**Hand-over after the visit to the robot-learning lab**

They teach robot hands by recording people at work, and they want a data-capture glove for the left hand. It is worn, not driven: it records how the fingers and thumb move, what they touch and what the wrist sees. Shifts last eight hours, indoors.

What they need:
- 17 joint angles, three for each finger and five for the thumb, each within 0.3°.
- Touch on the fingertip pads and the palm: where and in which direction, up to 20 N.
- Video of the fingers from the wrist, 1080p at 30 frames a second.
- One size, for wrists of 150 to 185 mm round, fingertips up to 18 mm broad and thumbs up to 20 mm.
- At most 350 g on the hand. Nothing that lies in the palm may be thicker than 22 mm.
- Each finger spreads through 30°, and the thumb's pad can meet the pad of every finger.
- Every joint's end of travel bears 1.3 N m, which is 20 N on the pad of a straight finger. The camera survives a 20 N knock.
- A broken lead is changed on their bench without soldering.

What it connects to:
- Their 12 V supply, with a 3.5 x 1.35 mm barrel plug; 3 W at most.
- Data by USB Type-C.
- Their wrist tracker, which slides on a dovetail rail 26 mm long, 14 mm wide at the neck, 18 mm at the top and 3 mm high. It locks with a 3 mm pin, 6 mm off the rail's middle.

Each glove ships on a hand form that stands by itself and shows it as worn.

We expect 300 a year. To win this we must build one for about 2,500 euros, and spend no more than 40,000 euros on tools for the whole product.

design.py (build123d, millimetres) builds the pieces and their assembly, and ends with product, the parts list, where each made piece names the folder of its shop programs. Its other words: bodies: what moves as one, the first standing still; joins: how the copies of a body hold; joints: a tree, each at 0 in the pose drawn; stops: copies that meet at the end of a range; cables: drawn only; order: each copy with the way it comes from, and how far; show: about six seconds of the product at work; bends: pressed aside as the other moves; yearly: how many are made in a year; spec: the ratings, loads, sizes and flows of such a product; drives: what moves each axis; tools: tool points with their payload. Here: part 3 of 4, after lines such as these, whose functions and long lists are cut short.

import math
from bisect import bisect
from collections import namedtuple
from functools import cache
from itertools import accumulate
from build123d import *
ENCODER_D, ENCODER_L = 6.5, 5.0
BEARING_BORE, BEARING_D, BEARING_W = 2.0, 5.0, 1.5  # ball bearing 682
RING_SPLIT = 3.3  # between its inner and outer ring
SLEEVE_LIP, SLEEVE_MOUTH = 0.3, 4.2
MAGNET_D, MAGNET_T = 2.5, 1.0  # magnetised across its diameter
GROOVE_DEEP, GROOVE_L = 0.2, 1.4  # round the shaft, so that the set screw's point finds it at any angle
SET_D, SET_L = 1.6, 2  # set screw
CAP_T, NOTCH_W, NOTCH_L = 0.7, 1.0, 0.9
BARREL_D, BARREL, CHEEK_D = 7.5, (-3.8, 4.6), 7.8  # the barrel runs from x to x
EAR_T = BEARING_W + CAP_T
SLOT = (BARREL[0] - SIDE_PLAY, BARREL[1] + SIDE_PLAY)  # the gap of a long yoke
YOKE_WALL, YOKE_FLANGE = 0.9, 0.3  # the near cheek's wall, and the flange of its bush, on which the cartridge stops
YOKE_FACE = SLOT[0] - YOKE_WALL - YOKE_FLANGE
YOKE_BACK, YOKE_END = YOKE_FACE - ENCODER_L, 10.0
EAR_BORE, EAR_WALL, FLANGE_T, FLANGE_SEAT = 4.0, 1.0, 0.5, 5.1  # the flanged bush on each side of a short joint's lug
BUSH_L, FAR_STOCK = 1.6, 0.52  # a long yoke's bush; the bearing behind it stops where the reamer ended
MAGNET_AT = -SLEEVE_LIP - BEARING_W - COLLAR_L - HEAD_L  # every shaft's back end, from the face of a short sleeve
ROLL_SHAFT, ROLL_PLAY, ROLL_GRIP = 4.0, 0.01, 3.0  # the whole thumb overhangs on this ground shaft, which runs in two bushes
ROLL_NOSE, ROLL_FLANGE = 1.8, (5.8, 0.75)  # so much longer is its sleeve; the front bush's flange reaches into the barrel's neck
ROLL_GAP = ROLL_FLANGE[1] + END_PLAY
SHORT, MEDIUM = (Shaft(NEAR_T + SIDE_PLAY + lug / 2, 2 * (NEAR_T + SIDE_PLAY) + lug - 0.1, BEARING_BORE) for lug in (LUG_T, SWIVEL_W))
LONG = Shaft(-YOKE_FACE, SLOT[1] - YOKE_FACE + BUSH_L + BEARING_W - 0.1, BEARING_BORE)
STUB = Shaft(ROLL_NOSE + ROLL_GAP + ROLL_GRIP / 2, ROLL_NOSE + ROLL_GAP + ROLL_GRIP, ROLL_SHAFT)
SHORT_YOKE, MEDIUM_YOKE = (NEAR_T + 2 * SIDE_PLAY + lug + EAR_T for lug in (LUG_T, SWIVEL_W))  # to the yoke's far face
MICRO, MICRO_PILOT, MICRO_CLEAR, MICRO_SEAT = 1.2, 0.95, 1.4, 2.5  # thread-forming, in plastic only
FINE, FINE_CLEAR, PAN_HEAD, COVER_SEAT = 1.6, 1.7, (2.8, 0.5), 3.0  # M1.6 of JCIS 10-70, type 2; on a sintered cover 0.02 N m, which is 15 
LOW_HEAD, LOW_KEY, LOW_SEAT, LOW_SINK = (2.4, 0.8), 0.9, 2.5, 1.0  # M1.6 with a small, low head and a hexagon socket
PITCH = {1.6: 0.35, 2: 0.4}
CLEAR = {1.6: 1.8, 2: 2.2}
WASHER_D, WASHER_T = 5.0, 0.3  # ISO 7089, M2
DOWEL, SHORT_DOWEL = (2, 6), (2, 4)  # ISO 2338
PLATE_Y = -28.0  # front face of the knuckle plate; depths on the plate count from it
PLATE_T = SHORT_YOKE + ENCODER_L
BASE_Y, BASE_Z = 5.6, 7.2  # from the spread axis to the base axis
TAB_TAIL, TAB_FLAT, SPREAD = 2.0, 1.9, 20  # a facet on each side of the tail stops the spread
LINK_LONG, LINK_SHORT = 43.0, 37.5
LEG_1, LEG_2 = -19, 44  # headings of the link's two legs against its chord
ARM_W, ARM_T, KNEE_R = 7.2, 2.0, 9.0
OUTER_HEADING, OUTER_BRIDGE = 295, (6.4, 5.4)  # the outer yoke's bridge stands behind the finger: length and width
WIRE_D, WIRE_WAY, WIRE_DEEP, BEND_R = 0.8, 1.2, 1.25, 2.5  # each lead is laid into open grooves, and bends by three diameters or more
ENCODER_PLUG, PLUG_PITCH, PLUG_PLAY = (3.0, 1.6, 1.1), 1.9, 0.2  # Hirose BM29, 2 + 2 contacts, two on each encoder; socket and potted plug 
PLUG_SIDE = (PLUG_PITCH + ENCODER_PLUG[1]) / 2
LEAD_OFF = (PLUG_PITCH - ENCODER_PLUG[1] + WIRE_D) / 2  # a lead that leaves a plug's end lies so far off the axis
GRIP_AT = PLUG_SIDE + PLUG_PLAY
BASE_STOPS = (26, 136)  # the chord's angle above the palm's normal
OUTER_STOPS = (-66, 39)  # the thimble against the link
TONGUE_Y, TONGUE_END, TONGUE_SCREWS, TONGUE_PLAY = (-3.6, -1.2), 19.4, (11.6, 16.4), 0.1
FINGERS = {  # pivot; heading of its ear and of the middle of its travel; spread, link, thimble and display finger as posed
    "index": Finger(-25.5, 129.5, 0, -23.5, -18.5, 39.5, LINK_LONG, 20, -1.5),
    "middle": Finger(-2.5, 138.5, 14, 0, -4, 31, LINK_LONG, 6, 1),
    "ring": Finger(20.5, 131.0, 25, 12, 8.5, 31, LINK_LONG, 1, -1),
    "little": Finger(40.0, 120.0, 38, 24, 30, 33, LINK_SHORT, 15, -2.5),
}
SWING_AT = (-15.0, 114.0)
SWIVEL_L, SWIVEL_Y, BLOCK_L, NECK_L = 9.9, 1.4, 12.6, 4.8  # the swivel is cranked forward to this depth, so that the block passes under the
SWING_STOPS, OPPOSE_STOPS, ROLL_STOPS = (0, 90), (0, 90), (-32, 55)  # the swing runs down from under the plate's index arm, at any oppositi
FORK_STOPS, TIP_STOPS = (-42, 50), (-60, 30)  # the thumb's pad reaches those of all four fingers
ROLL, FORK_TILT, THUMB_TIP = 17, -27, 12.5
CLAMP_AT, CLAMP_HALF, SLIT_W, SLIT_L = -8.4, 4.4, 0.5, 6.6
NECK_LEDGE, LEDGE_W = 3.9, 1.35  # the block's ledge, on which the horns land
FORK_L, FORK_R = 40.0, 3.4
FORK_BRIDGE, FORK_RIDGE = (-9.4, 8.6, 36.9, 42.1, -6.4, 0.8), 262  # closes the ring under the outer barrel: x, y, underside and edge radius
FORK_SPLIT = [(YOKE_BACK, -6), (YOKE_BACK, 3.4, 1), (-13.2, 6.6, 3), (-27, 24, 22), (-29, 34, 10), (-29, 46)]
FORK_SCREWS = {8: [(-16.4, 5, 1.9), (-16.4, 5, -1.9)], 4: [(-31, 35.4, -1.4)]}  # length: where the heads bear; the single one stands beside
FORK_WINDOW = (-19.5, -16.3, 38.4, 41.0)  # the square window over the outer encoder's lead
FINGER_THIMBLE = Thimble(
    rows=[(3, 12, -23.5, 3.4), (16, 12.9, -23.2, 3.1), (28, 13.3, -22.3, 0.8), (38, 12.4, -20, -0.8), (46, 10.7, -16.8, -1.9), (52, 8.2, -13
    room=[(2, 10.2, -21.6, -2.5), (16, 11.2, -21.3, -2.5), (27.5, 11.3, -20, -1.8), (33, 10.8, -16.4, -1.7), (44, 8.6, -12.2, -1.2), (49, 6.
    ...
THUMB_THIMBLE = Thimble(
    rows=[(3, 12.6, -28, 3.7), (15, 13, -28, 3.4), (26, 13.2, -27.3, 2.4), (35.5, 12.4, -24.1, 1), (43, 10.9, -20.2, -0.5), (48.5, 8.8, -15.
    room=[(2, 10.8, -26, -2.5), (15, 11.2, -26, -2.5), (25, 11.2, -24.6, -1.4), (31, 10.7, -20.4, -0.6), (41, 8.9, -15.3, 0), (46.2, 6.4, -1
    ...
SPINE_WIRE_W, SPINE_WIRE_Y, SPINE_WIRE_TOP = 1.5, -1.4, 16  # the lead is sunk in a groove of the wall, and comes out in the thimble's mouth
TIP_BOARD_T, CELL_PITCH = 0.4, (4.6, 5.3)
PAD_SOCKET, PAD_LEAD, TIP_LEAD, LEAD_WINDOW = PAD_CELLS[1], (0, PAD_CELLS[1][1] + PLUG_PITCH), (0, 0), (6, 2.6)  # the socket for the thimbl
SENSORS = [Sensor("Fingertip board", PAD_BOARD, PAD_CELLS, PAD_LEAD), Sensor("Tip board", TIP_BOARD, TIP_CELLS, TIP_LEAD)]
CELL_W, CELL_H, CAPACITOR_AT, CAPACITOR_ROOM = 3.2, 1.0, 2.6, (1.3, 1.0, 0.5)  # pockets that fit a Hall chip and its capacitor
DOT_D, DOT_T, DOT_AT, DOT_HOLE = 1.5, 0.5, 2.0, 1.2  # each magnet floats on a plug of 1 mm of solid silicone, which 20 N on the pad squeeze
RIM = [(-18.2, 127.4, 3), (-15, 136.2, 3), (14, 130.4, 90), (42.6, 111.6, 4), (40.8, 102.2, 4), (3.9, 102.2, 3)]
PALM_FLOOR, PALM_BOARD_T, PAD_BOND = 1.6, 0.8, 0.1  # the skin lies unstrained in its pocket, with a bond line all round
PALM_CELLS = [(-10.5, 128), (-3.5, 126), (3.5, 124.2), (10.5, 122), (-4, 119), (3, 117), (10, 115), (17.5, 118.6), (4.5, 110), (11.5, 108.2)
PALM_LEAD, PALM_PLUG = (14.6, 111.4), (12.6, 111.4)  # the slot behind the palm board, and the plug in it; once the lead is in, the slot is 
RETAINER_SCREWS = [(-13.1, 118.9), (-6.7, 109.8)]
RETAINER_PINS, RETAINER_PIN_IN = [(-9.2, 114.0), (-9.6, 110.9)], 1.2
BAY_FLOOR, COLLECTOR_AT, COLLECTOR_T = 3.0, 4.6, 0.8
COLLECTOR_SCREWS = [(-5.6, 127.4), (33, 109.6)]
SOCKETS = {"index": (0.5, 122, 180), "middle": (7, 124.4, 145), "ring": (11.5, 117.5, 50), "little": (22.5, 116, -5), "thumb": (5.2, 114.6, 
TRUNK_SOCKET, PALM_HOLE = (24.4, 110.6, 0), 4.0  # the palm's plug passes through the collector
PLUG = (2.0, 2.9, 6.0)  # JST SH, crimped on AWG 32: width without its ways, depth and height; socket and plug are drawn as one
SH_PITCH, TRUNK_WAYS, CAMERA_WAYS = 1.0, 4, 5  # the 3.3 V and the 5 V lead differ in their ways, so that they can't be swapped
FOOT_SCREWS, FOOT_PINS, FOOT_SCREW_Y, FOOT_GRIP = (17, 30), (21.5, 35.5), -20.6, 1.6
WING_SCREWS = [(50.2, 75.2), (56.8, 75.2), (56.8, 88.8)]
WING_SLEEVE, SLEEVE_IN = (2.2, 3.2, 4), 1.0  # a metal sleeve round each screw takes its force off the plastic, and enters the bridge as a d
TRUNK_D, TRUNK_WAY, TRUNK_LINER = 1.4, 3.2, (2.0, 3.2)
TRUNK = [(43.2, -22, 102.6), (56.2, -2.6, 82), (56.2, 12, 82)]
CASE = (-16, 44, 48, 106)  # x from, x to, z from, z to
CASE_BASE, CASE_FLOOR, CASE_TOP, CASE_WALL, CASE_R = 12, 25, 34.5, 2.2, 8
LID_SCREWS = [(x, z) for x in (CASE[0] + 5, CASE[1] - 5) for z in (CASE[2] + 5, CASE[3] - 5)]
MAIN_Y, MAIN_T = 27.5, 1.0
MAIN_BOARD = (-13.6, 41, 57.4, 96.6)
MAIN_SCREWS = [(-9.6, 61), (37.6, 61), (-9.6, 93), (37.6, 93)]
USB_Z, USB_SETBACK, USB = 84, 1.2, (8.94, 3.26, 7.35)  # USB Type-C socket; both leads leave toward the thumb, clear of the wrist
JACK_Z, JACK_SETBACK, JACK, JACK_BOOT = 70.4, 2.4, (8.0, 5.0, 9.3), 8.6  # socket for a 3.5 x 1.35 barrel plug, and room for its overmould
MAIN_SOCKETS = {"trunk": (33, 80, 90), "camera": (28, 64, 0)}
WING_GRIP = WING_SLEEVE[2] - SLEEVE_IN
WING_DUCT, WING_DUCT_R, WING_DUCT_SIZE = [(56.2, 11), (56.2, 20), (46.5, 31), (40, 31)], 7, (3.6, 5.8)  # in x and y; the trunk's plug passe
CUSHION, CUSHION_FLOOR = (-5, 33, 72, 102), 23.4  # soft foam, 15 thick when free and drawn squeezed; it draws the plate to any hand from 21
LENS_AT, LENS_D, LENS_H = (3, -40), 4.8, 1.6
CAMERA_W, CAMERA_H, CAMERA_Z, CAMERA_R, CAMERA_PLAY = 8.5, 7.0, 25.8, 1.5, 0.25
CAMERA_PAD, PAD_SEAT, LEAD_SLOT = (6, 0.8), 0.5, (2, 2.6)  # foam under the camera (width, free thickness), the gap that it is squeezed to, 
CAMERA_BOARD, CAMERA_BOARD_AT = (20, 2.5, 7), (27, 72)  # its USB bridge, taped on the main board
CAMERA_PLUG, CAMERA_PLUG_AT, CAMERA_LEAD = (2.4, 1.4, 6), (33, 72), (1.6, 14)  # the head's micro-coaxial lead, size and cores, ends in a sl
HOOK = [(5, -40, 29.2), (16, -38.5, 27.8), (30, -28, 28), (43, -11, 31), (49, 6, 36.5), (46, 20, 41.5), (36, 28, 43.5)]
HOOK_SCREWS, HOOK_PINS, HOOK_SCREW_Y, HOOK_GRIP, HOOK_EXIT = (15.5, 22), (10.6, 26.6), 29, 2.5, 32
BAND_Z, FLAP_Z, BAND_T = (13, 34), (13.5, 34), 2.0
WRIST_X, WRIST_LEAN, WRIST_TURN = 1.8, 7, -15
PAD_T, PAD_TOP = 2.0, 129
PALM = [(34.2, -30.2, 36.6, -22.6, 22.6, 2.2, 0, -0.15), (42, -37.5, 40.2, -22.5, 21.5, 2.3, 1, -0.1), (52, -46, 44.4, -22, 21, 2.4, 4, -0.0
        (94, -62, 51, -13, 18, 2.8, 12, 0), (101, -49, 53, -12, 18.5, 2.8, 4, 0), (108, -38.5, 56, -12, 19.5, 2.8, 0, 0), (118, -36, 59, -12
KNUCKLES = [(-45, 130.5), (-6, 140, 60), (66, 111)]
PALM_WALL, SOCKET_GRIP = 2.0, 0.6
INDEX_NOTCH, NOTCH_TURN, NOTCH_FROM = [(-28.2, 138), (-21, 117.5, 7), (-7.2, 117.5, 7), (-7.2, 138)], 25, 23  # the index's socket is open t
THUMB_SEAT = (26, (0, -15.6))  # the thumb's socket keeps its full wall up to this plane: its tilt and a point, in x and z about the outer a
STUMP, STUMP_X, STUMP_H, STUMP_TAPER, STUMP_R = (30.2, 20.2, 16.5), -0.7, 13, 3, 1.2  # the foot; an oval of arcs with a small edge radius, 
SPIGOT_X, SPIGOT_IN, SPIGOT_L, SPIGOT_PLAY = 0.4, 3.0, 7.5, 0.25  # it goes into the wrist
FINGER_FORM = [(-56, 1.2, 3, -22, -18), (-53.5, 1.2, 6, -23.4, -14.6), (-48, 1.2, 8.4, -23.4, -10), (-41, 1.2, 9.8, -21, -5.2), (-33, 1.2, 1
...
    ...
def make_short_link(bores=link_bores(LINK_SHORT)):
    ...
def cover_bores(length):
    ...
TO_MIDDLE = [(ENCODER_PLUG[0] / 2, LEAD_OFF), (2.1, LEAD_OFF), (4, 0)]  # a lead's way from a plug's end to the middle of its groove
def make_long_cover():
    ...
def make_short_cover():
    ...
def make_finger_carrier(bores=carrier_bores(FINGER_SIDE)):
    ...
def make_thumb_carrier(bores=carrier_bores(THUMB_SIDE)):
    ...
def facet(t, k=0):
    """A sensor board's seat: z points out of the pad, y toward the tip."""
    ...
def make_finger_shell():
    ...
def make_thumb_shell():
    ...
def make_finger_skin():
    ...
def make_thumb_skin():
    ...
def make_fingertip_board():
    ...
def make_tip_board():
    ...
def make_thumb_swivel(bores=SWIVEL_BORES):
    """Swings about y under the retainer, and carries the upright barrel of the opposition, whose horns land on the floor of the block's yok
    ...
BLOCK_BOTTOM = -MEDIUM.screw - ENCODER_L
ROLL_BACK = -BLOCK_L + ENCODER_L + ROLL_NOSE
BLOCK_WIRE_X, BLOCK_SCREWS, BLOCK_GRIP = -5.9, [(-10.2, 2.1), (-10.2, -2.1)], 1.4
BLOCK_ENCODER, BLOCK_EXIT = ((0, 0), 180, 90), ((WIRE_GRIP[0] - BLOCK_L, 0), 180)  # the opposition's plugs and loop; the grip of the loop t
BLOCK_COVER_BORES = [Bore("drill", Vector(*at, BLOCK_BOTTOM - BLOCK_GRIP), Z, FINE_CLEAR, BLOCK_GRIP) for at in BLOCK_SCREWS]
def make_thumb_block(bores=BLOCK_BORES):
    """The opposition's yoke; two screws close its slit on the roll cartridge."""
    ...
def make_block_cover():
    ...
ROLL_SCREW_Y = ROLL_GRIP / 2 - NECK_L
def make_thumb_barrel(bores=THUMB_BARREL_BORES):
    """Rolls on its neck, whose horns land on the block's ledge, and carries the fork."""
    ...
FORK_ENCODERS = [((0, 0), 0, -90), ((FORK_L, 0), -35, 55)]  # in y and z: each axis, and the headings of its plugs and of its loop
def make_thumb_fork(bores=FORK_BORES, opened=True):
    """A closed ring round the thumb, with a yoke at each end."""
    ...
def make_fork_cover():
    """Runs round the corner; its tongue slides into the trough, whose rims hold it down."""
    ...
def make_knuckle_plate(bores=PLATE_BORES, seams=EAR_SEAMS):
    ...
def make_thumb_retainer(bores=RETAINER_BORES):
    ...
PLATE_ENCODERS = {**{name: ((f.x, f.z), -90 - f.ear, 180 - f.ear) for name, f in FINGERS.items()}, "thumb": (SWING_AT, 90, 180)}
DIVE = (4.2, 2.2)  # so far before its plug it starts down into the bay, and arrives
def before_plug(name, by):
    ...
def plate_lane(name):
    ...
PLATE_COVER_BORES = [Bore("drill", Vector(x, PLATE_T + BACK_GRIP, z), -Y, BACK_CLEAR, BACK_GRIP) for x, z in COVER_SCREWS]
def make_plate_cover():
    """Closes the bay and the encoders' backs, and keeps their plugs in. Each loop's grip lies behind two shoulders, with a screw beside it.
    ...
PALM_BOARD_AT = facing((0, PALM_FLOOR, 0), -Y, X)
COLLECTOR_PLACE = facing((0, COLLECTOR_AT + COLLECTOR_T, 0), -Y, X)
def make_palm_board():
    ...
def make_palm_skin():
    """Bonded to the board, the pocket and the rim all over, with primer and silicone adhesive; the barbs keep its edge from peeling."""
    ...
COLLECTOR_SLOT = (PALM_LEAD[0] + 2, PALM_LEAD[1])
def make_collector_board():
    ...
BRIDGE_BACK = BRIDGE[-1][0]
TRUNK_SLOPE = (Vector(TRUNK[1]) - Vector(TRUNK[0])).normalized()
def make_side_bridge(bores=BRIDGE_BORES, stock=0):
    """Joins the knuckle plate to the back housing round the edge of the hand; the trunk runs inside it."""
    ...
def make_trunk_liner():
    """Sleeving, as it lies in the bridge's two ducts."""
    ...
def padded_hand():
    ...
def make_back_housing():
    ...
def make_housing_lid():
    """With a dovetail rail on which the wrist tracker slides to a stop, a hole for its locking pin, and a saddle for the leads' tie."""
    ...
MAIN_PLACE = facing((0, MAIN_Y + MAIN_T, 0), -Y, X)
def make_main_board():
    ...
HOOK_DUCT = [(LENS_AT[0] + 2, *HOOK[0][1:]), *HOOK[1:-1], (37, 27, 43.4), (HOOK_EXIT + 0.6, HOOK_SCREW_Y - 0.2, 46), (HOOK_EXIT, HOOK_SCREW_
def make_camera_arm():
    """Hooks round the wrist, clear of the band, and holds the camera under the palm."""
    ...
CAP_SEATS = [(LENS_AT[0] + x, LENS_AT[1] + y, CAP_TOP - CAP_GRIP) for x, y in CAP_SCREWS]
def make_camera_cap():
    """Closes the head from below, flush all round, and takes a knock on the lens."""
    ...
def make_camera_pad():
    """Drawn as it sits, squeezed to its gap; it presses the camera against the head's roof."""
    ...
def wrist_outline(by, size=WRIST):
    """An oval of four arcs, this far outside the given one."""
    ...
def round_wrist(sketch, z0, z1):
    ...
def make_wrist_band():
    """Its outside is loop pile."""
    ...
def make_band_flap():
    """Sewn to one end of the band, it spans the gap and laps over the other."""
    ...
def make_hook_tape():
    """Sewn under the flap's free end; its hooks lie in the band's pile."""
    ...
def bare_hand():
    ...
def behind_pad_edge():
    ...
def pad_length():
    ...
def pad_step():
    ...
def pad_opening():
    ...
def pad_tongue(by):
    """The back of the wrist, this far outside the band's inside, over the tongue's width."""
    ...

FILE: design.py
def make_back_pad():
    """Neoprene, faced with jersey; it lies over the back of the hand and the ball of the thumb, and carries the housing."""
    with BuildPart() as p:
        add(padded_hand())
        span("z", behind_pad_edge(), 0, 150, KEEP)
        add(pad_length(), mode=KEEP)
        add(pad_step(), mode=CUT)
        add(pad_opening(), mode=CUT)
        add(pad_tongue(2 * BAND_T + PAD_T))
        add(pad_tongue(2 * BAND_T) - pad_length(), mode=CUT)
        add(bare_hand(), mode=CUT)
        span("y", rect(*CUSHION, 4), 0, 40, CUT)
    return p.part


def make_back_cushion():
    with BuildPart() as p:
        span("y", rect(CUSHION[0] + 0.5, CUSHION[1] - 0.5, CUSHION[2] + 0.5, CUSHION[3] - 0.5, 4), 5, CUSHION_FLOOR)
        add(Pos(0, -0.4, 0) * bare_hand(), mode=CUT)
    return p.part


@cache
def digit(thumb, less=0):
    return body("z", [(z, x - w + less, x + w - less, front + less, back - less) for z, x, w, front, back in (THUMB_FORM if thumb else FINGER_FORM)], (2.15, 2.15), 30)


def make_digit(thumb, tip):
    """One length of a soft digit."""
    with BuildPart() as p:
        add(digit(thumb))
        span("x", turned(rect(-90, 90, 0, 90), THUMB_CREASE if thumb else FINGER_CREASE), -30, 30, CUT if tip else KEEP)
    return p.part


def make_display_finger():
    return make_digit(False, False)


def make_display_fingertip():
    return make_digit(False, True)


def make_display_thumb():
    return make_digit(True, False)


def make_display_thumb_tip():
    return make_digit(True, True)


def finger_form_place(name):
    """A display finger leans sideways in its thimble."""
    return PLACES[name + " thimble"] * Pos(0, 0, 34) * Rot(0, FINGERS[name].lean, 0) * Pos(0, 0, -34)


def under_knuckles(by):
    return outline([(-80, -5), (80, -5), (80, KNUCKLES[2][1] - by), *[(x, z - by, *r) for x, z, *r in KNUCKLES[::-1]], (-80, KNUCKLES[0][1] - by)])


def spigot_outline(by=0):
    return turned(wrist_outline(by - SPIGOT_IN), WRIST_TURN, (SPIGOT_X, 0))


def make_display_foot():
    """The wrist's end, on which the hand stands."""
    with BuildPart() as p:
        extrude(turned(wrist_outline(0, STUMP), WRIST_TURN, (STUMP_X, 0)), amount=STUMP_H, dir=Z, taper=-STUMP_TAPER)
        fillet(p.faces().sort_by(Axis.Z)[0].edges(), STUMP_R)
        span("z", spigot_outline(), STUMP_H, STUMP_H + SPIGOT_L)
    return p.part


def make_display_palm():
    """Hollow, open at the wrist, with a tight socket for each soft digit."""
    inside = [(16, -26.6, 28.2, -16.6, 16.6, 2.2, 0, -0.16), (35.5, -26.4, 31.6, -17.6, 17.6, 2.2, 0, -0.16), *grown(PALM, -PALM_WALL)[1:]]
    with BuildPart() as room:
        add(body("z", inside, count=26))
        span("y", under_knuckles(PALM_WALL), -50, 50, KEEP)
    with BuildPart() as notch:
        span("y", outline(INDEX_NOTCH), NOTCH_FROM, 40)
    with BuildPart() as socket:
        add(digit(True, SOCKET_GRIP))
        span("y", turned(rect(-90, 90, 0, 90), *THUMB_SEAT), -60, 20, KEEP)
    with BuildPart() as p:
        add(bare_hand())
        span("y", under_knuckles(0), -50, 50, KEEP)
        add(round_wrist(wrist_outline(0), STUMP_H, PALM[0][0]))
        span("z", spigot_outline(SPIGOT_PLAY), 0, STUMP_H + SPIGOT_L + 0.5, CUT)
        add(room.part, mode=CUT)
        for name in FINGERS:
            add(finger_form_place(name) * digit(False, SOCKET_GRIP), mode=CUT)
        add(Rot(0, 0, NOTCH_TURN) * notch.part, mode=CUT)
        add(PLACES["thumb thimble"] * socket.part, mode=CUT)
    return p.part


# ================================================================ where each moving body stands
PLACES = {"frame": Pos(0, PLATE_Y, 0)}
for name, f in FINGERS.items():
    PLACES[name + " tab"] = Pos(f.x, PLATE_Y, f.z) * Rot(0, f.spread, 0)
    PLACES[name + " link"] = PLACES[name + " tab"] * Pos(0, BASE_Y, BASE_Z) * Rot(f.chord, 0, 0)
    PLACES[name + " thimble"] = PLACES[name + " link"] * Pos(0, f.link, 0) * Rot(f.tip - f.chord, 0, 0)
PLACES["thumb swivel"] = Pos(SWING_AT[0], PLATE_Y + SWIVEL_Y, SWING_AT[1])
PLACES["thumb block"] = PLACES["thumb swivel"] * Pos(-SWIVEL_L, 0, 0)
PLACES["thumb barrel"] = PLACES["thumb block"] * Pos(-BLOCK_L - ROLL_GAP - NECK_L, 0, 0) * Rot(ROLL, 0, 0) * Rot(0, 0, 90)
PLACES["thumb fork"] = PLACES["thumb barrel"] * Rot(FORK_TILT, 0, 0)
PLACES["thumb thimble"] = PLACES["thumb fork"] * Pos(0, FORK_L, 0) * Rot(THUMB_TIP, 0, 0)

# ================================================================ the copies
AT = {}  # piece: [(body, place), ...]


def put(piece, on, place=Location(), frame=None):
    """Records a copy on a body, placed in that body's frame unless another is given, and returns its name."""
    AT.setdefault(piece, []).append((on, (PLACES[on] if frame is None else frame) * place))
    return f"{piece}-{len(AT[piece])}"


def screws(piece, on, seats, way, frame=None):
    """Screws whose heads bear at seats, driven along way."""
    return [put(piece, on, facing(at, -way), frame) for at in seats]


def copies(piece, shape):
    return [place * shape for _, place in AT[piece]]


def step(what, way, travel=25):
    return {"put": what if isinstance(what, list) else [what], "from": list(way), "travel": travel}


def group(name, *steps):
    return {"group": name, "steps": list(steps)}


WORLD = Location()
JOINTS, STOPS, JOINS, BENDS, CABLES = [], [], [], [], []
TOOLS = []  # each fingertip's pad; the wearer's hand carries the load
ROOTS, TIPS = [], []  # the steps that fit the display hand's digits


def in_plate(at, y):
    return Vector(at[0], y, at[1])


def grip(on, axis, level, at, heading):
    """A loop's grip, which the cover shuts in; at and heading lie across that axis."""
    plane, way = AXES[axis]
    return put("Wire grip", on, facing(plane.from_local_coords(at) + way * level, way, plane.from_local_coords(polar(1, heading))))


def grips(on, axis, level, encoders):
    return [grip(on, axis, level, polar(GRIP_AT, loop, at), loop) for at, _, loop in encoders]


LINK_LEAD, PLATE_LEAD, BLOCK_LEAD = YOKE_BACK - WIRE_DEEP / 2, PLATE_T + WIRE_DEEP / 2, BLOCK_BOTTOM - WIRE_DEEP / 2  # where the leads lie under the covers


def pivot(name, yoke, lug, yoke_moves, seat, plugs, size, axis, travel, cap="Bearing cap", far=None, after=None, holds_by="hand"):
    """One measured joint between a yoke and a lug, each (body, copy). seat is the cartridge's face, with x toward the set screw; its two plugs lie along plugs.
    Returns the steps that line the yoke, and those that follow once the lug is in it."""
    out, side, roll = aim(seat, Z), aim(seat, X), size is STUB
    on_yoke = lambda piece, z, turn=0, flip=0: put(piece, yoke[0], Pos(0, 0, z) * Rot(flip, 0, turn), seat)
    on_lug = lambda piece, z: put(piece, lug[0], Pos(0, 0, z), seat)
    bearing = lambda z: [on_yoke("Bearing outer ring", z), on_lug("Bearing inner ring", z)]
    sleeve = on_yoke("Roll sleeve", ROLL_NOSE) if roll else on_yoke("Encoder sleeve", 0)
    back = facing(spot(seat, (0, 0, -ENCODER_L)), out, plugs)
    board = put("Encoder board", yoke[0], frame=back)
    sockets = [put("Encoder plug", yoke[0], Pos(0, k * PLUG_PITCH / 2) * Rot(180, 0, 0), back) for k in (1, -1)]
    shaft = on_lug({SHORT: "Short shaft", MEDIUM: "Medium shaft", LONG: "Long shaft", STUB: "Roll shaft"}[size], 0)
    magnet = on_lug("Encoder magnet", MAGNET_AT)
    grub = put("Set screw", lug[0], facing((size.d / 2 - (ROLL_PLAY / 2 if roll else GROOVE_DEEP) + SET_L, 0, size.screw), X), seat)
    JOINS.extend([[board, sleeve, "glue"], [magnet, shaft, "glue"], [sleeve, yoke[1], "clamp" if roll else "glue"], *[[socket, board, "solder"] for socket in sockets]])
    rotor = group(name + " rotor", {"put": [shaft]}, step(magnet, -out, 5))
    if roll:  # both bushes cure on the shaft, which lines them up
        tail, front = on_yoke("Tail bush", MAGNET_AT), on_yoke("Roll bush", ROLL_NOSE)
        JOINS.extend([[tail, sleeve, "glue"], [front, sleeve, "glue"], [shaft, lug[1], "glue"]])
        inside = [step(tail, out, 10), rotor, step("@" + name + " rotor", out), step(front, out, 10)]
    else:
        near = bearing(-SLEEVE_LIP - BEARING_W)
        JOINS.extend([[near[0], sleeve, "glue"], [near[1], shaft, "glue"]])
        inside = [step(near, -out, 10), rotor, step("@" + name + " rotor", -out)]
    cartridge = group(name + " cartridge", {"put": [sleeve]}, *inside, group(name + " board", {"put": [board]}, *[step(socket, -out, 3) for socket in sockets]), step(f"@{name} board", -out, 5))
    lining, steps = [], [cartridge, step("@" + name + " cartridge", out if roll else -out, 45)]
    if size is LONG:  # all three go in through the cartridge's seat; the far bearing slides on the shaft
        other, bushes = bearing(size.screw + SLOT[1] + BUSH_L), [on_yoke("Stop bush", size.screw + SLOT[1]), on_yoke("Yoke bush", YOKE_FLANGE, flip=180)]
        JOINS.extend([piece, yoke[1], "glue"] for piece in (other[0], *bushes))
        lining = [step(other, -out, 45), *[step(bush, -out, 45) for bush in bushes]]
    elif not roll:
        end = SHORT_YOKE if size is SHORT else MEDIUM_YOKE
        bushes = on_yoke("Ear bush", FLANGE_T, flip=180), on_yoke("Ear bush", end - CAP_T - FLANGE_T)
        lid = on_yoke(cap, end, -math.degrees(math.atan2(side.Z, side.X)) if cap == "Notched cap" else 0)
        JOINS.extend([[bushes[0], yoke[1], "press"], [bushes[1], far or yoke[1], "press"], [lid, far or yoke[1], "glue"]])
        lining = [step(bushes[0], -out, 10), step(bushes[1], out, 6)]
        steps.append(step(lid, out, 12))
    on, moves = (lug[0], yoke[0]) if yoke_moves else (yoke[0], lug[0])
    JOINTS.append({"name": name, "type": "hinge", "on": on, "moves": moves, "at": list(spot(seat, (0, 0, size.screw))), "axis": list(axis), "range": list(travel), "holds_by": holds_by, **({"after": after} if after else {})})
    STOPS.extend({"joint": name, "at": end, "between": [yoke[1], lug[1]]} for end in travel)
    return lining, steps + [step(grub, side, 6)]


def thimble(name, thumb, carrier, form):
    """A sensing thimble on its carrier, with the tip of the display hand's digit inside at form. Returns the group that builds it."""
    t, kind, on = (THUMB_THIMBLE, "Thumb", name + " thimble") if thumb else (FINGER_THIMBLE, "Finger", name + " thimble")
    shell, skin = put(kind + " shell", on), put(kind + " skin", on)
    boards = [put(sensor.piece, on, facet(t, k)) for k, sensor in enumerate(SENSORS)]
    dots = [[put("Skin magnet", on, facet(t, k) * Pos(*at, TIP_BOARD_T + DOT_AT)) for at in sensor.cells] for k, sensor in enumerate(SENSORS)]
    fills = [[put("Magnet plug", on, facet(t, k) * Pos(*at, TIP_BOARD_T + CELL_H)) for at in sensor.cells] for k, sensor in enumerate(SENSORS)]
    sockets = [put("Encoder plug", on, facet(t, k) * Pos(*at) * Rot(180, 0, 0)) for k, at in ((0, PAD_SOCKET), (0, PAD_LEAD), (1, TIP_LEAD))]
    fixings, inserts = (screws(piece, on, [(0, y, z) for z in TONGUE_SCREWS], Y) for piece, y in zip(("Sunk screw M2x5", "Insert M2"), TONGUE_Y))
    JOINS.extend([*[[piece, shell, "glue"] for piece in (*boards, skin)], *[[insert, shell, "press"] for insert in inserts], *[[dot, skin, "press"] for row in dots + fills for dot in row], *[[socket, boards[k], "solder"] for socket, k in zip(sockets, (0, 0, 1))]])
    pads, up, back = [aim(PLACES[on] * facet(t, k), Z) for k in range(len(SENSORS))], aim(PLACES[on], Z), aim(PLACES[on], Y)
    tip, root = put("Display thumb tip" if thumb else "Display fingertip", on, frame=form), put("Display thumb" if thumb else "Display finger", name + (" fork" if thumb else " link"), frame=form)
    TOOLS.append({"on": skin, "at": list(spot(PLACES[on] * facet(t), (0, 0, 4))), "payload_kg": 0})
    BENDS.extend([[tip, root], [root, "Display palm-1"]])
    ROOTS.append(step(root, up - back * 0.3, 45))
    TIPS.append(step(tip, -up - back * 0.5, 45))
    return group(name + " thimble", {"put": [shell]}, step(inserts, -back, 6), group(name + " pad", {"put": [boards[0]]}, *[step(socket, -pads[0], 3) for socket in sockets[:2]]), step(f"@{name} pad", pads[0], 10),
                 group(name + " tip", {"put": [boards[1]]}, step(sockets[2], -pads[1], 3)), step(f"@{name} tip", pads[1], 10),
                 group(name + " skin", {"put": [skin]}, *[step(row, -pad, 15) for row, pad in zip(dots + fills, pads * 2)]), step(f"@{name} skin", pads[0]), step(carrier, -up, 20), step(fixings, -back, 8))


plate = put("Knuckle plate", "frame")
chains, linings, mounting = [], [], []
FAN = {name: (f.middle - SPREAD - f.spread, f.middle + SPREAD - f.spread) for name, f in FINGERS.items()}
for k, (name, f) in enumerate(FINGERS.items()):
    size = "Long" if f.link == LINK_LONG else "Short"
    tab, link, carrier = ((f"{name} {on}", put(piece, f"{name} {on}")) for on, piece in (("tab", "Finger tab"), ("link", size + " link"), ("thimble", "Finger carrier")))
    cover = put(size + " cover", link[0])
    fixings = screws("Pan screw M1.6x4", link[0], [b.at for b in cover_bores(f.link)], X)
    held = grips(link[0], "x", LINK_LEAD, link_encoders(f.link))
    across, bent, toward = aim(PLACES[tab[0]], X), f.tip - f.chord, lambda heading: aim(PLACES[link[0]], (0, *polar(1, heading)))
    aside = {f"{other} spread": FAN[other][j > k] for j, other in enumerate(FINGERS) if j != k}  # the neighbours spread first
    spread = pivot(name + " spread", ("frame", plate), tab, False, PLACES[tab[0]] * facing((0, SHORT_YOKE, 0), -Y, X if k else -X), in_plate(polar(1, PLATE_ENCODERS[name][1]), 0), SHORT, Y, FAN[name], "Notched cap", after=aside)
    base = pivot(name + " base", link, tab, True, PLACES[tab[0]] * facing((YOKE_FACE, BASE_Y, BASE_Z), X, TAB_SIDE), toward(LEG_1), LONG, across, [a - f.chord for a in BASE_STOPS])
    outer = pivot(name + " outer", link, carrier, False, PLACES[carrier[0]] * facing((YOKE_FACE, 0, 0), X, FINGER_SIDE), toward(LEG_2 + 90), LONG, across, [a - bent for a in OUTER_STOPS])
    chains.append(group(name, {"put": [link[1]]}, *base[0], *outer[0], step(tab[1], -toward(LEG_1), 12), *base[1],
                        thimble(name, False, carrier[1], finger_form_place(name)), step(f"@{name} thimble", -toward(OUTER_HEADING), 12), *outer[1],
                        step(held, -across, 4), step(cover, -across, 8), step(fixings, -across, 8),
                        step(screws("Screw 1.2x3", link[0], [cover_peg(f.link, ARM_T)], -X), across, 6)))
    linings += spread[0]
    mounting += [step("@" + name, aim(PLACES[tab[0]], Z), 30), *spread[1]]

swivel, block, roller, fork, carrier = ((f"thumb {on}", put(piece, f"thumb {on}")) for on, piece in (("swivel", "Thumb swivel"), ("block", "Thumb block"), ("barrel", "Thumb barrel"), ("fork", "Thumb fork"), ("thimble", "Thumb carrier")))
retainer, block_cover, fork_cover = put("Thumb retainer", "frame"), put("Block cover", block[0]), put("Fork cover", fork[0])
block_grips = [*grips(block[0], "z", BLOCK_LEAD, [BLOCK_ENCODER]), grip(block[0], "z", BLOCK_LEAD, *BLOCK_EXIT)]
fork_grips = grips(fork[0], "x", LINK_LEAD, FORK_ENCODERS)
retainer_pins = [put("Dowel 2x4", "frame", facing((x, EAR_T - RETAINER_PIN_IN, z), Y)) for x, z in RETAINER_PINS]
JOINS += [[pin, plate, "press"] for pin in retainer_pins]
across, along = aim(PLACES[fork[0]], X), aim(PLACES[fork[0]], Y)
ON_THE_FORM = ["Display thumb-1", "Display palm-1"]  # off the wearer, the soft thumb, tight in its socket, keeps the pose
OPPOSED, HALF_OPPOSED = ({"thumb oppose": OPPOSE_STOPS[1] / k} for k in (1, 2))  # the thumb comes forward of the palm and the fingers first
swing = pivot("thumb swing", ("frame", plate), swivel, False, PLACES[swivel[0]] * facing((0, SHORT_YOKE - SWIVEL_Y, 0), -Y, -Z), Z, SHORT, -Y, SWING_STOPS, far=retainer, after=OPPOSED, holds_by=ON_THE_FORM)
oppose = pivot("thumb oppose", block, swivel, True, PLACES[swivel[0]] * facing((-SWIVEL_L, 0, -MEDIUM.screw), Z, Y), X, MEDIUM, Z, OPPOSE_STOPS)
roll = pivot("thumb roll", block, roller, False, PLACES[roller[0]] * facing((0, ROLL_SCREW_Y - STUB.screw, 0), Y, Z), Z, STUB, X, [a - ROLL for a in ROLL_STOPS], after=OPPOSED)[1]
base = pivot("thumb base", fork, roller, True, PLACES[roller[0]] * facing((YOKE_FACE, 0, 0), X, -Z), along, LONG, across, [a - FORK_TILT for a in FORK_STOPS], after=HALF_OPPOSED, holds_by=ON_THE_FORM)
outer = pivot("thumb outer", fork, carrier, False, PLACES[carrier[0]] * facing((YOKE_FACE, 0, 0), X, THUMB_SIDE), aim(PLACES[fork[0]], (0, *polar(1, FORK_ENCODERS[1][1]))), LONG, across, [a - THUMB_TIP for a in TIP_STOPS])

chains += [
    group("fork", {"put": [fork[1]]}, *base[0], *outer[0], step(roller[1], -along, 12), *base[1], thimble("thumb", True, carrier[1], PLACES[carrier[0]]), step("@thumb thimble", -aim(PLACES[fork[0]], (0, *polar(1, FORK_RIDGE))), 12), *outer[1],
          step(fork_grips, -across, 25), step(fork_cover, -across, 25),
          *[step(screws(f"Pan screw M1.6x{length}", fork[0], seats, X), -across, 15) for length, seats in FORK_SCREWS.items()]),
    group("thumb", {"put": [block[1]]}, *oppose[0], *roll[:-1], step(screws("Low screw M1.6x6", block[0], [(CLAMP_AT, LOW_SINK - CHEEK_D / 2, z) for z in (CLAMP_HALF, -CLAMP_HALF)], Y), -Y, 10),
          step(swivel[1], X, 12), *oppose[1], step(block_grips, -Z, 4), step(block_cover, -Z, 8),
          step(screws("Pan screw M1.6x4", block[0], [b.at for b in BLOCK_COVER_BORES], Z), -Z, 8), step("@fork", -X, 15), roll[-1]),
    group("retainer", {"put": [retainer]}, swing[0][1]),
]
linings += [swing[0][0], step(retainer_pins, -Y, 8)]
mounting += [step("@thumb", -Y, 40), step("@retainer", -Y, 8), *swing[1], step(screws("Low screw M1.6x4", "frame", [(x, LOW_SINK, z) for x, z in RETAINER_SCREWS], Y), -Y, 8)]

# Palm pad, collector and cover on the knuckle plate.
palm_board, palm_skin = put("Palm board", "frame", PALM_BOARD_AT), put("Palm skin", "frame")
palm_plug = put("Encoder plug", "frame", facing(in_plate(PALM_PLUG, PALM_FLOOR), Y, X))
palm_dots = [put("Skin magnet", "frame", PALM_BOARD_AT * Pos(*at, PALM_BOARD_T + DOT_AT)) for at in PALM_CELLS]
palm_fills = [put("Magnet plug", "frame", PALM_BOARD_AT * Pos(*at, PALM_BOARD_T + CELL_H)) for at in PALM_CELLS]
collector, plate_cover = put("Collector board", "frame", COLLECTOR_PLACE), put("Plate cover", "frame")
socket_at = lambda y, x, z, turn: Pos(x, y, z) * Rot(0, -turn, 0) * Rot(-90, 0, 0)
collector_sockets = [put(piece, "frame", socket_at(COLLECTOR_AT + COLLECTOR_T, *s)) for piece, sockets in (("Sensor plug", SOCKETS.values()), ("Harness plug", [TRUNK_SOCKET])) for s in sockets]
plate_grips = grips("frame", "y", PLATE_LEAD, PLATE_ENCODERS.values())
foot_pins = [put("Dowel 2x6", "frame", Pos(x, FOOT_SCREW_Y - PLATE_Y, RIM[-1][1] - DOWEL[1] / 2)) for x in FOOT_PINS]
JOINS += [[palm_board, plate, "glue"], [palm_plug, palm_board, "solder"], [palm_skin, palm_board, "glue"], [palm_skin, plate, "snap"], *[[dot, palm_skin, "press"] for dot in palm_dots + palm_fills], *[[s, collector, "solder"] for s in collector_sockets], *[[pin, plate, "press"] for pin in foot_pins]]
linings.append(step(foot_pins, -Z, 6))
mounting += [
    group("palm board", {"put": [palm_board]}, step(palm_plug, Y, 3)), step("@palm board", -Y, 8), group("palm skin", {"put": [palm_skin]}, step(palm_dots, Y, 6), step(palm_fills, Y, 6)), step("@palm skin", -Y, 8),
    group("collector", {"put": [collector]}, step(collector_sockets, Y, 8)), step("@collector", Y, 12),
    step(screws("Screw M1.6x3", "frame", [(x, COLLECTOR_AT + COLLECTOR_T, z) for x, z in COLLECTOR_SCREWS], -Y), Y, 12),
]

# Bridge, housing, main board and camera.
fixed = lambda piece, place=WORLD: put(piece, "frame", place, WORLD)
bridge, housing, lid, arm, main = fixed("Side bridge"), fixed("Back housing"), fixed("Housing lid"), fixed("Camera arm"), fixed("Main board", MAIN_PLACE)
port = lambda piece, setback, z: fixed(piece, Pos(CASE[0] + setback, MAIN_Y + MAIN_T, z) * Rot(0, 90, 0))
main_sockets = [port("USB socket", USB_SETBACK, USB_Z), port("DC socket", JACK_SETBACK, JACK_Z), *[fixed(piece, socket_at(MAIN_Y + MAIN_T, *s)) for piece, s in zip(("Harness plug", "Video plug"), MAIN_SOCKETS.values())]]
camera, camera_cap, camera_pad = fixed("Camera module", Pos(*LENS_AT, CAMERA_Z)), fixed("Camera cap"), fixed("Camera pad", Pos(*LENS_AT, CAMERA_Z - PAD_SEAT))
camera_board = fixed("Camera board", Pos(CAMERA_BOARD_AT[0], MAIN_Y + MAIN_T, CAMERA_BOARD_AT[1]))
camera_plug = fixed("Camera plug", Pos(in_plate(CAMERA_PLUG_AT, MAIN_Y + MAIN_T + CAMERA_BOARD[1])))
washers, wing_sleeves = ([fixed(piece, facing((x, y, z), Y)) for x, z in WING_SCREWS] for piece, y in (("Washer", BRIDGE_BACK + WING_GRIP), ("Wing sleeve", BRIDGE_BACK - SLEEVE_IN)))
hook_pins = [fixed("Dowel 2x6", Pos(x, HOOK_SCREW_Y, CASE[2] - DOWEL[1] / 2)) for x in HOOK_PINS]
foot, palm, pad, cushion, band, flap, tape = map(fixed, ("Display foot", "Display palm", "Back pad", "Back cushion", "Wrist band", "Band flap", "Hook tape"))
JOINS += [*[[s, main, "solder"] for s in main_sockets], *[[piece, housing, "press"] for piece in wing_sleeves + hook_pins], [camera_board, main, "glue"], [camera_plug, camera_board, "solder"], [camera_pad, camera_cap, "glue"],
          [palm, foot, "glue"], [pad, housing, "glue"], [cushion, housing, "glue"], *[[piece, flap, "sew"] for piece in (band, tape, pad)]]
ORDER = [  # each cartridge is given its address, alone on the jig that maps its error, before it goes in
    *chains,
    group("bridge", {"put": [bridge]}, {"put": [fixed("Trunk liner")], "in_place": "threaded"}),
    group("glove", {"put": [plate]}, *linings, *mounting, step("@bridge", -Z, 25),
          step(screws("Screw M2x5", "frame", [(x, FOOT_SCREW_Y, RIM[-1][1] - FOOT_GRIP) for x in FOOT_SCREWS], Z, WORLD), -Z, 8),
          step(plate_grips, Y, 4), step(plate_cover, Y, 5), step(screws("Screw M1.6x4", "frame", [b.at for b in PLATE_COVER_BORES], -Y), Y, 6), *TIPS),
    group("back", {"put": [housing]}, step(wing_sleeves, -Y, 8), step(hook_pins, -Z, 6), group("main", {"put": [main]}, step(main_sockets, Y, 8), step(camera_board, Y, 8), step(camera_plug, Y, 4)), step("@main", Y, 12),
          step(screws("Screw 2x5", "frame", [(x, MAIN_Y + MAIN_T, z) for x, z in MAIN_SCREWS], -Y, WORLD), Y, 12), step(cushion, -Y, 15)),
    group("camera", {"put": [arm]}, step(camera, -Z, 12), group("camera cap", {"put": [camera_cap]}, step(camera_pad, Z, 3)), step("@camera cap", -Z, 5),  # the head's lead goes down the duct first, plug ahead
          step(screws("Screw 1.2x4", "frame", CAP_SEATS, Z, WORLD), -Z, 6)),
    group("strap", {"put": [flap]}, step(tape, X, 5), {"put": [band], "in_place": "wound"}, step(pad, Y, 10)),  # sewn on the bench
    {"put": [foot]}, step(palm, Z, 10), *ROOTS,
    step("@glove", (0.36, 0, 1), 80),
    {"put": ["@strap"], "in_place": "wound"},
    step("@back", Y, 40),
    step(washers, Y, 20),
    step(screws("Screw M2x8", "frame", [(x, BRIDGE_BACK + WING_GRIP + WASHER_T, z) for x, z in WING_SCREWS], -Y, WORLD), Y, 20),
    {"put": ["@camera"], "path": [[0, 0, -DOWEL[1] / 2 - 0.5], [60, 0, -8]]},
    step(screws("Screw 2x8", "frame", [(x, HOOK_SCREW_Y, CASE[2] - HOOK_GRIP) for x in HOOK_SCREWS], Z, WORLD), -Z, 15),
    step(lid, Y, 8),  # once the trunk and the camera are plugged in
    step(screws("Screw 2x6", "frame", [(x, CASE_TOP + 1.2, z) for x, z in LID_SCREWS], -Y, WORLD), Y, 10),
]


# ================================================================ harness
# A digit's bus is a row of ready-made leads with a plug at each end; any one of them is changed with the covers off, and nothing is soldered on a digit.
# Each loop leaves close to its joint's axis, is longer than its way at the ends of the travel, and has a grip at each cover.
BASE_LOOP = [(-11.4, 8.6, -1.4), (-12.2, 14, -1)]  # in the tab's frame: between the ears, in front of the plate's cover
OUTER_LOOP = [(-7, 8, 5), (1, 9.4, 2.4), (6.2, 6, 2.4)]  # in the thimble's frame: behind the barrel
THUMB_LOOP = [(-7.6, 9.4, 5), (1, 10.6, 2.4), (6.2, 6.6, 2.4)]  # likewise
ROLL_LOOP = [(-19.6, 0, BLOCK_LEAD), (-25, -1.6, -12), (-22.6, -8.2, -13)]  # in the block's frame
SWING_LOOP = [(0, 10.4, BLOCK_LEAD), (-8.6, 11.6, -9.6), (-8.6, 13.2, 0)]  # likewise: behind the block
PALM_LOOP = [(19, 11.6, 116.2), (19, 6, 116.2)]  # in the bay, so that the collector lifts out
LOOP_R = 12


def via(name, *points, r=BEND_R):
    return [(name or "frame", spot(PLACES[name] if name else WORLD, p), r) for p in points]


def cable(*runs, d=WIRE_D, cores=4):
    """A cable from corner to corner; each is rounded by its radius, or as widely as its two legs allow."""
    way = [point for run in runs for point in run]
    legs = [b[1] - a[1] for a, b in zip(way, way[1:])]
    tans = [0, *(math.tan(math.radians(a.get_angle(b)) / 2) + 1e-6 for a, b in zip(legs, legs[1:])), 0]
    through = [(*way[0][:2], legs[0])]
    for k, (name, at, r) in enumerate(way[1:-1], 1):
        reach = tans[k] * min(r, *(legs[j].length / (tans[j] + tans[j + 1]) for j in (k - 1, k)))
        through += [(name, at + legs[j].normalized() * side * reach, legs[j]) for j, side in ((k - 1, -1), (k, 1))]
    through.append((*way[-1][:2], legs[-1]))
    through = [p for p, q in zip(through, [None, *through]) if not q or (p[1] - q[1]).length > 0.05]
    CABLES.append({"d": d, "cores": cores, "finish": "black rubber", "through": [[name, list(at), list(heading.normalized())] for name, at, heading in through]})


def leaving(name, axis, level, encoder):
    """From the side of an encoder's plug through the grip and out of the cover's mouth."""
    (at, _, loop), (plane, way) = encoder, AXES[axis]
    return via(name, *[plane.from_local_coords(polar(r, loop, at)) + way * level for r in (PLUG_SIDE, CHEEK_D / 2 + 2)])


def out_of_thimble(name, t):
    """From the tip's board to the pad's; and from the pad's plug along the groove in the wall to the mouth."""
    on, seat, end, x = name + " thimble", facet(t), facet(t, 1), t.groove[-1][0]
    cable(via(on, spot(end, (TIP_LEAD[0], TIP_LEAD[1] - ENCODER_PLUG[1] / 2, -WIRE_D / 2)), spot(seat, (0, 7.6, -0.55)), spot(seat, (PAD_LEAD[0], PAD_LEAD[1] + ENCODER_PLUG[1] / 2, -WIRE_D / 2))))
    return [*via(on, spot(seat, (math.copysign(ENCODER_PLUG[0] / 2, x), PAD_SOCKET[1], -0.7)), *[Spline(*t.groove) @ (k / 14) for k in range(1, 15)], r=LOOP_R),
            *via(on, *[(x, y, t.mouth[0] - y * t.mouth[1] + SPINE_WIRE_W / 2) for y in (-2.1, 1.6)])]


for name, encoder in PLATE_ENCODERS.items():
    cable(via("frame", *[in_plate(at, PLATE_LEAD) for at in plate_lane(name)], *[in_plate(before_plug(name, by), COLLECTOR_AT + COLLECTOR_T + 0.5) for by in (DIVE[1], 0)]))
for name, f in FINGERS.items():
    link, (first, last), encoders = name + " link", link_yokes(f.link), link_encoders(f.link)
    cable(leaving(link, "x", LINK_LEAD, encoders[0]), via(name + " tab", *BASE_LOOP, r=LOOP_R), leaving("frame", "y", PLATE_LEAD, PLATE_ENCODERS[name])[::-1])
    cable(via(link, *[(LINK_LEAD, *in_yoke(first, *at)) for at in TO_MIDDLE]), via(link, (LINK_LEAD, *knee(f.link)), (LINK_LEAD, *in_yoke(last, PLUG_SIDE)), r=KNEE_R))
    cable(leaving(link, "x", LINK_LEAD, encoders[1]), via(name + " thimble", *OUTER_LOOP, r=LOOP_R), out_of_thimble(name, FINGER_THIMBLE)[::-1])

roll_lead = lambda side: via("thumb block", (ROLL_BACK + WIRE_DEEP / 2, side * LEAD_OFF, -ENCODER_PLUG[0] / 2), (ROLL_BACK + WIRE_DEEP / 2, side * LEAD_OFF, -4), (BLOCK_WIRE_X + side * LEAD_OFF, side * LEAD_OFF, BLOCK_LEAD))
fork_lead = [(x - WIRE_DEEP / 2, y - drop, z) for (x, y, _), drop, z in zip(FORK_SPLIT[1:5], (0.1, 0.4, 0.3, 0), (0.3, -0.1, 0.9, 0.9))]
cable(leaving("thumb block", "z", BLOCK_LEAD, BLOCK_ENCODER), via("thumb swivel", *[Vector(p) - X * SWIVEL_L for p in SWING_LOOP], r=LOOP_R), leaving("frame", "y", PLATE_LEAD, PLATE_ENCODERS["thumb"])[::-1])
cable(roll_lead(-1), via("thumb block", (-ENCODER_PLUG[0] / 2, -LEAD_OFF, BLOCK_LEAD)))
cable(roll_lead(1), via("thumb block", (CLAMP_AT, 0, BLOCK_LEAD), (-BLOCK_L - LEDGE_W, 0, BLOCK_LEAD)), via("thumb block", *ROLL_LOOP, r=LOOP_R), leaving("thumb fork", "x", LINK_LEAD, FORK_ENCODERS[0])[::-1])
cable(via("thumb fork", (LINK_LEAD, *TO_MIDDLE[0]), *fork_lead, r=5), via("thumb fork", (fork_lead[-1][0], FORK_L, fork_lead[-1][2]), (FORK_WINDOW[0], FORK_L, -PLUG_PITCH / 2), (YOKE_BACK - ENCODER_PLUG[2], FORK_L, -PLUG_PITCH / 2)))
cable(leaving("thumb fork", "x", LINK_LEAD, FORK_ENCODERS[1]), via("thumb thimble", *THUMB_LOOP, r=LOOP_R), out_of_thimble("thumb", THUMB_THIMBLE)[::-1])

cable(via("frame", *[in_plate(at, PALM_FLOOR + WIRE_DEEP / 2) for at in ((PALM_PLUG[0] + ENCODER_PLUG[0] / 2, PALM_PLUG[1]), COLLECTOR_SLOT)], in_plate(COLLECTOR_SLOT, PALM_LOOP[0][1]), *PALM_LOOP, *[in_plate(before_plug("palm", by), COLLECTOR_AT + COLLECTOR_T + 0.5) for by in (1.4, 0)]))
main_plug = lambda name: in_plate(MAIN_SOCKETS[name], MAIN_Y + MAIN_T + PLUG[2])
cable(via("frame", in_plate(TRUNK_SOCKET, COLLECTOR_AT + COLLECTOR_T + PLUG[2]), (26.6, PLATE_T + 1, 110.2), (33.6, 11.2, 109), (38, 7.2, 106.2), (41.4, 6, 103.8), r=LOOP_R),
      via(None, Vector(TRUNK[0]) + TRUNK_SLOPE, TRUNK[1], r=4.2), via(None, *[(*at, TRUNK[2][2]) for at in WING_DUCT[1:]], (36, 35.6, TRUNK[2][2] - 1), main_plug("trunk"), r=WING_DUCT_R), d=TRUNK_D)
on_camera_board = lambda x, over=0: (CAMERA_BOARD_AT[0] + x, MAIN_Y + MAIN_T + CAMERA_BOARD[1] + over, CAMERA_BOARD_AT[1] - 2 - 1.5 * over)
into_camera_plug = [(CAMERA_PLUG_AT[0], MAIN_Y + MAIN_T + CAMERA_BOARD[1] + CAMERA_PLUG[1] / 2, z) for z in (MAIN_BOARD[2] - 1, CAMERA_PLUG_AT[1] - CAMERA_PLUG[2] / 2)]
cable(via(None, (LENS_AT[0] + CAMERA_W / 2, *HOOK[0][1:]), *[Spline(*HOOK_DUCT) @ (k / 20) for k in range(2, 21)], *into_camera_plug, r=4 * LOOP_R), d=CAMERA_LEAD[0], cores=CAMERA_LEAD[1])
cable(via(None, on_camera_board(-6), on_camera_board(-5.4, 2.2), (24.6, 35.4, 64.6), main_plug("camera"), r=LOOP_R), d=TRUNK_D, cores=CAMERA_WAYS)

if __name__ == "__main__":
    assembly = Compound(children=[
        *copies("Display foot", make_display_foot()),  # Display foot
        *copies("Display palm", make_display_palm()),  # Display palm
        *copies("Display finger", make_display_finger()),  # Display finger
        *copies("Display fingertip", make_display_fingertip()),  # Display fingertip
        *copies("Display thumb", make_display_thumb()),  # Display thumb
        *copies("Display thumb tip", make_display_thumb_tip()),  # Display thumb tip
        *copies("Wrist band", make_wrist_band()),  # Wrist band
        *copies("Band flap", make_band_flap()),  # Band flap
        *copies("Hook tape", make_hook_tape()),  # Hook tape
        *copies("Back pad", make_back_pad()),  # Back pad
        *copies("Back cushion", make_back_cushion()),  # Back cushion
        *copies("Back housing", make_back_housing()),  # Back housing
        *copies("Housing lid", make_housing_lid()),  # Housing lid
        *copies("Main board", make_main_board()),  # Main board
        *copies("USB socket", make_usb_socket()),  # USB socket
        *copies("DC socket", make_dc_socket()),  # DC socket
        *copies("Harness plug", make_socket(TRUNK_WAYS)),  # Harness plug
        *copies("Video plug", make_socket(CAMERA_WAYS)),  # Video plug
        *copies("Sensor plug", make_sensor_socket()),  # Sensor plug
        *copies("Camera arm", make_camera_arm()),  # Camera arm
        *copies("Camera module", make_camera_module()),  # Camera module
        *copies("Camera cap", make_camera_cap()),  # Camera cap
        *copies("Camera pad", make_camera_pad()),  # Camera pad
        *copies("Camera board", make_camera_board()),  # Camera board
        *copies("Side bridge", make_side_bridge()),  # Side bridge
        *copies("Knuckle plate", make_knuckle_plate()),  # Knuckle plate
        *copies("Plate cover", make_plate_cover()),  # Plate cover
        *copies("Collector board", make_collector_board()),  # Collector board
        *copies("Palm board", make_palm_board()),  # Palm board
        *copies("Palm skin", make_palm_skin()),  # Palm skin
        *copies("Finger tab", make_finger_tab()),  # Finger tab
        *copies("Long link", make_long_link()),  # Long link
        *copies("Short link", make_short_link()),  # Short link
        *copies("Long cover", make_long_cover()),  # Long cover
        *copies("Short cover", make_short_cover()),  # Short cover
        *copies("Finger carrier", make_finger_carrier()),  # Finger carrier
        *copies("Finger shell", make_finger_shell()),  # Finger shell
        *copies("Finger skin", make_finger_skin()),  # Finger skin
        *copies("Fingertip board", make_fingertip_board()),  # Fingertip board
        *copies("Tip board", make_tip_board()),  # Tip board
        *copies("Skin magnet", make_magnet(DOT_D, DOT_T)),  # Skin magnet
        *copies("Thumb retainer", make_thumb_retainer()),  # Thumb retainer
        *copies("Thumb swivel", make_thumb_swivel()),  # Thumb swivel
        *copies("Thumb block", make_thumb_block()),  # Thumb block
        *copies("Block cover", make_block_cover()),  # Block cover
        *copies("Thumb barrel", make_thumb_barrel()),  # Thumb barrel
        *copies("Thumb fork", make_thumb_fork()),  # Thumb fork
        *copies("Fork cover", make_fork_cover()),  # Fork cover
        *copies("Thumb carrier", make_thumb_carrier()),  # Thumb carrier
        *copies("Thumb shell", make_thumb_shell()),  # Thumb shell
        *copies("Thumb skin", make_thumb_skin()),  # Thumb skin
        *copies("Encoder sleeve", make_sleeve()),  # Encoder sleeve
        *copies("Roll sleeve", make_roll_sleeve()),  # Roll sleeve
        *copies("Encoder board", make_encoder_board()),  # Encoder board
        *copies("Encoder magnet", make_magnet(MAGNET_D, MAGNET_T)),  # Encoder magnet
        *copies("Short shaft", make_short_shaft()),  # Short shaft
        *copies("Medium shaft", make_medium_shaft()),  # Medium shaft
        *copies("Long shaft", make_long_shaft()),  # Long shaft
        *copies("Roll shaft", make_roll_shaft()),  # Roll shaft
        *copies("Bearing outer ring", make_ring(RING_SPLIT + 0.1, BEARING_D, BEARING_W)),  # Bearing outer ring
        *copies("Bearing inner ring", make_ring(BEARING_BORE, RING_SPLIT, BEARING_W)),  # Bearing inner ring
        *copies("Stop bush", make_stop_bush()),  # Stop bush
        *copies("Ear bush", make_ear_bush()),  # Ear bush
        *copies("Roll bush", make_roll_bush()),  # Roll bush
        *copies("Tail bush", make_tail_bush()),  # Tail bush
        *copies("Yoke bush", make_yoke_bush()),  # Yoke bush
        *copies("Encoder plug", make_encoder_plug()),  # Encoder plug
        *copies("Camera plug", make_camera_plug()),  # Camera plug
        *copies("Magnet plug", make_magnet(DOT_D, DOT_AT - CELL_H)),  # Magnet plug
        *copies("Wire grip", make_wire_grip()),  # Wire grip
        *copies("Trunk liner", make_trunk_liner()),  # Trunk liner
        *copies("Washer", make_ring(CLEAR[2], WASHER_D, WASHER_T)),  # Washer
        *copies("Wing sleeve", make_ring(*WING_SLEEVE)),  # Wing sleeve
        *copies("Dowel 2x4", make_dowel(*SHORT_DOWEL)),  # Dowel 2x4
        *copies("Dowel 2x6", make_dowel(*DOWEL)),  # Dowel 2x6
        *copies("Bearing cap", make_bearing_cap()),  # Bearing cap
        *copies("Notched cap", make_notched_cap()),  # Notched cap
        *copies("Set screw", make_set_screw()),  # Set screw
        *copies("Screw 1.2x3", make_tapping_screw(MICRO, 3)),  # Screw 1.2x3
        *copies("Screw 1.2x4", make_tapping_screw(MICRO, 4)),  # Screw 1.2x4
        *copies("Pan screw M1.6x4", make_fine_screw(4)),  # Pan screw M1.6x4
        *copies("Pan screw M1.6x8", make_fine_screw(8)),  # Pan screw M1.6x8
        *copies("Sunk screw M2x5", make_sunk_screw(2, 5)),  # Sunk screw M2x5
        *copies("Insert M2", make_insert()),  # Insert M2
        *copies("Low screw M1.6x4", make_low_screw(4)),  # Low screw M1.6x4
        *copies("Low screw M1.6x6", make_low_screw(6)),  # Low screw M1.6x6
        *copies("Screw 2x5", make_tapping_screw(2, 5)),  # Screw 2x5
        *copies("Screw 2x6", make_tapping_screw(2, 6)),  # Screw 2x6
        *copies("Screw 2x8", make_tapping_screw(2, 8)),  # Screw 2x8
        *copies("Screw M1.6x3", make_cap_screw(1.6, 3)),  # Screw M1.6x3
        *copies("Screw M1.6x4", make_cap_screw(1.6, 4)),  # Screw M1.6x4
        *copies("Screw M2x5", make_cap_screw(2, 5)),  # Screw M2x5
        *copies("Screw M2x8", make_cap_screw(2, 8)),  # Screw M2x8
    ])

def made(names, material, finish, **more):
    return {name: {"folder": name.lower().replace(" ", "_"), "material": material, "finish": finish, **more} for name in names}


def fingers(**angles):
    return {f"{name} {joint}": angle for name in FINGERS for joint, angle in angles.items()}


def thumb_at(*angles):
    return {f"thumb {joint}": angle for joint, angle in zip(("swing", "oppose", "roll", "base", "outer"), angles)}


BODIES = {name: [] for name in PLACES}
for piece, placed in AT.items():
    for k, (on, _) in enumerate(placed, 1):
        BODIES[on].append(f"{piece}-{k}")

product = {
    "name": "Five-finger data-capture glove",
    "yearly": 300,
    "pieces": {
        **made(["Knuckle plate", "Thumb retainer", "Thumb block"], "aluminium 7075-T6", "#66666a anodised aluminium"),
        **made(["Finger tab", "Long link", "Short link", "Finger carrier", "Thumb swivel", "Thumb barrel", "Thumb fork", "Thumb carrier"], "aluminium 7075-T6", "#333337 anodised aluminium"),
        **made(["Side bridge"], "aluminium A356", "#333337 paint"),
        **made(["Bearing cap", "Notched cap"], "aluminium 6061-T6", "#66666a anodised aluminium"),
        **made(["Encoder sleeve", "Roll sleeve"], "stainless steel 430", "stainless steel"),
        **made(["Short shaft", "Medium shaft", "Long shaft", "Roll shaft"], "stainless steel 316", "stainless steel"),  # drawn bar, not magnetic
        **made(["Stop bush", "Ear bush", "Roll bush", "Tail bush", "Yoke bush"], "phosphor bronze", "bronze"),
        **made(["Long cover", "Short cover", "Fork cover", "Block cover"], "PA12", "#333337 paint"),
        **made(["Finger shell", "Thumb shell", "Plate cover", "Back housing", "Housing lid", "Camera arm", "Camera cap"], "PA12", "#3a3a3c plastic"),
        **made(["Finger skin", "Thumb skin", "Palm skin"], "silicone", "#464646 rubber"),
        **made(["Encoder board", "Fingertip board", "Tip board", "Palm board", "Collector board", "Main board"], "FR4", "green plastic"),
        **made(["Wrist band", "Band flap"], "fabric", "#404040 fabric"),
        **made(["Back pad"], "rubber CR", "#404040 rubber"),
        **made(["Display foot"], "aluminium 6061-T6", "#3c3c3c paint"),
        **made(["Display palm"], "PA12", "#3c3c3c plastic"),
        **made(["Display finger", "Display fingertip", "Display thumb", "Display thumb tip"], "foam", "#3c3c3c plastic"),
        "Bearing outer ring": {"bought": "ball bearing 682, 2 x 5 x 1.5", "material": "stainless steel 420", "finish": "stainless steel", "grams": 0.1},
        "Bearing inner ring": {"bought": "ball bearing 682, 2 x 5 x 1.5", "material": "stainless steel 420", "finish": "stainless steel", "grams": 0.05},
        "Encoder magnet": {"bought": "MAGNET 2.5x1"},
        "Skin magnet": {"bought": "MAGNET 1.5x0.5"},
        "Set screw": {"bought": "ISO4026 M1.6x2", "finish": "blackened steel"},
        **{f"Screw {size}": {"bought": f"TAPPING {size}", "finish": "blackened steel"} for size in ("1.2x3", "1.2x4", "2x5", "2x6", "2x8")},
        **{f"{name} M1.6x{length}": {"bought": f"{kind} M1.6x{length}, {drive}", "material": "bolt steel 23MnB4", "finish": "blackened steel",
                                   "threads": [{"male": True, "d": FINE, "pitch": PITCH[FINE], "from": [0, 0, 0], "to": [0, 0, -length]}]}
           for name, kind, drive, lengths in (("Pan screw", "pan head screw", "cross recess, JCIS 10-70 type 2", (4, 8)), ("Low screw", "low head screw", "small head, hexagon socket", (4, 6))) for length in lengths},
        "Sunk screw M2x5": {"bought": "ISO10642 M2x5", "finish": "blackened steel"},
        "Insert M2": {"bought": "INSERT M2x2.5"},
        **{f"Dowel {size}": {"bought": f"ISO2338 {size}"} for size in ("2x4", "2x6")},
        **{f"Screw {size}": {"bought": f"ISO4762 {size}", "finish": "blackened steel"} for size in ("M1.6x3", "M1.6x4", "M2x5", "M2x8")},
        "Harness plug": {"bought": "JST SH 4-way socket BM04B with keyed plug, 1 A", "material": "PA6", "finish": "white plastic", "grams": 0.15},
        "Video plug": {"bought": "JST SH 5-way socket BM05B with keyed plug, 1 A", "material": "PA6", "finish": "white plastic", "grams": 0.18},
        "Sensor plug": {"bought": "JST XSR 4-way socket SM04B with keyed plug 04XSR-36S, 0.2 A", "material": "PA6", "finish": "white plastic", "grams": 0.03},
        "Encoder plug": {"bought": "Hirose BM29 socket, 2 + 2 contacts, with its plug potted on the lead, 0.3 A", "material": "PA6", "finish": "black plastic", "grams": 0.01},
        "Camera plug": {"bought": "micro-coaxial socket, 16 ways at 0.35, with keyed in-line plug 2.4 x 1.4", "material": "PA6", "finish": "black plastic", "grams": 0.04},
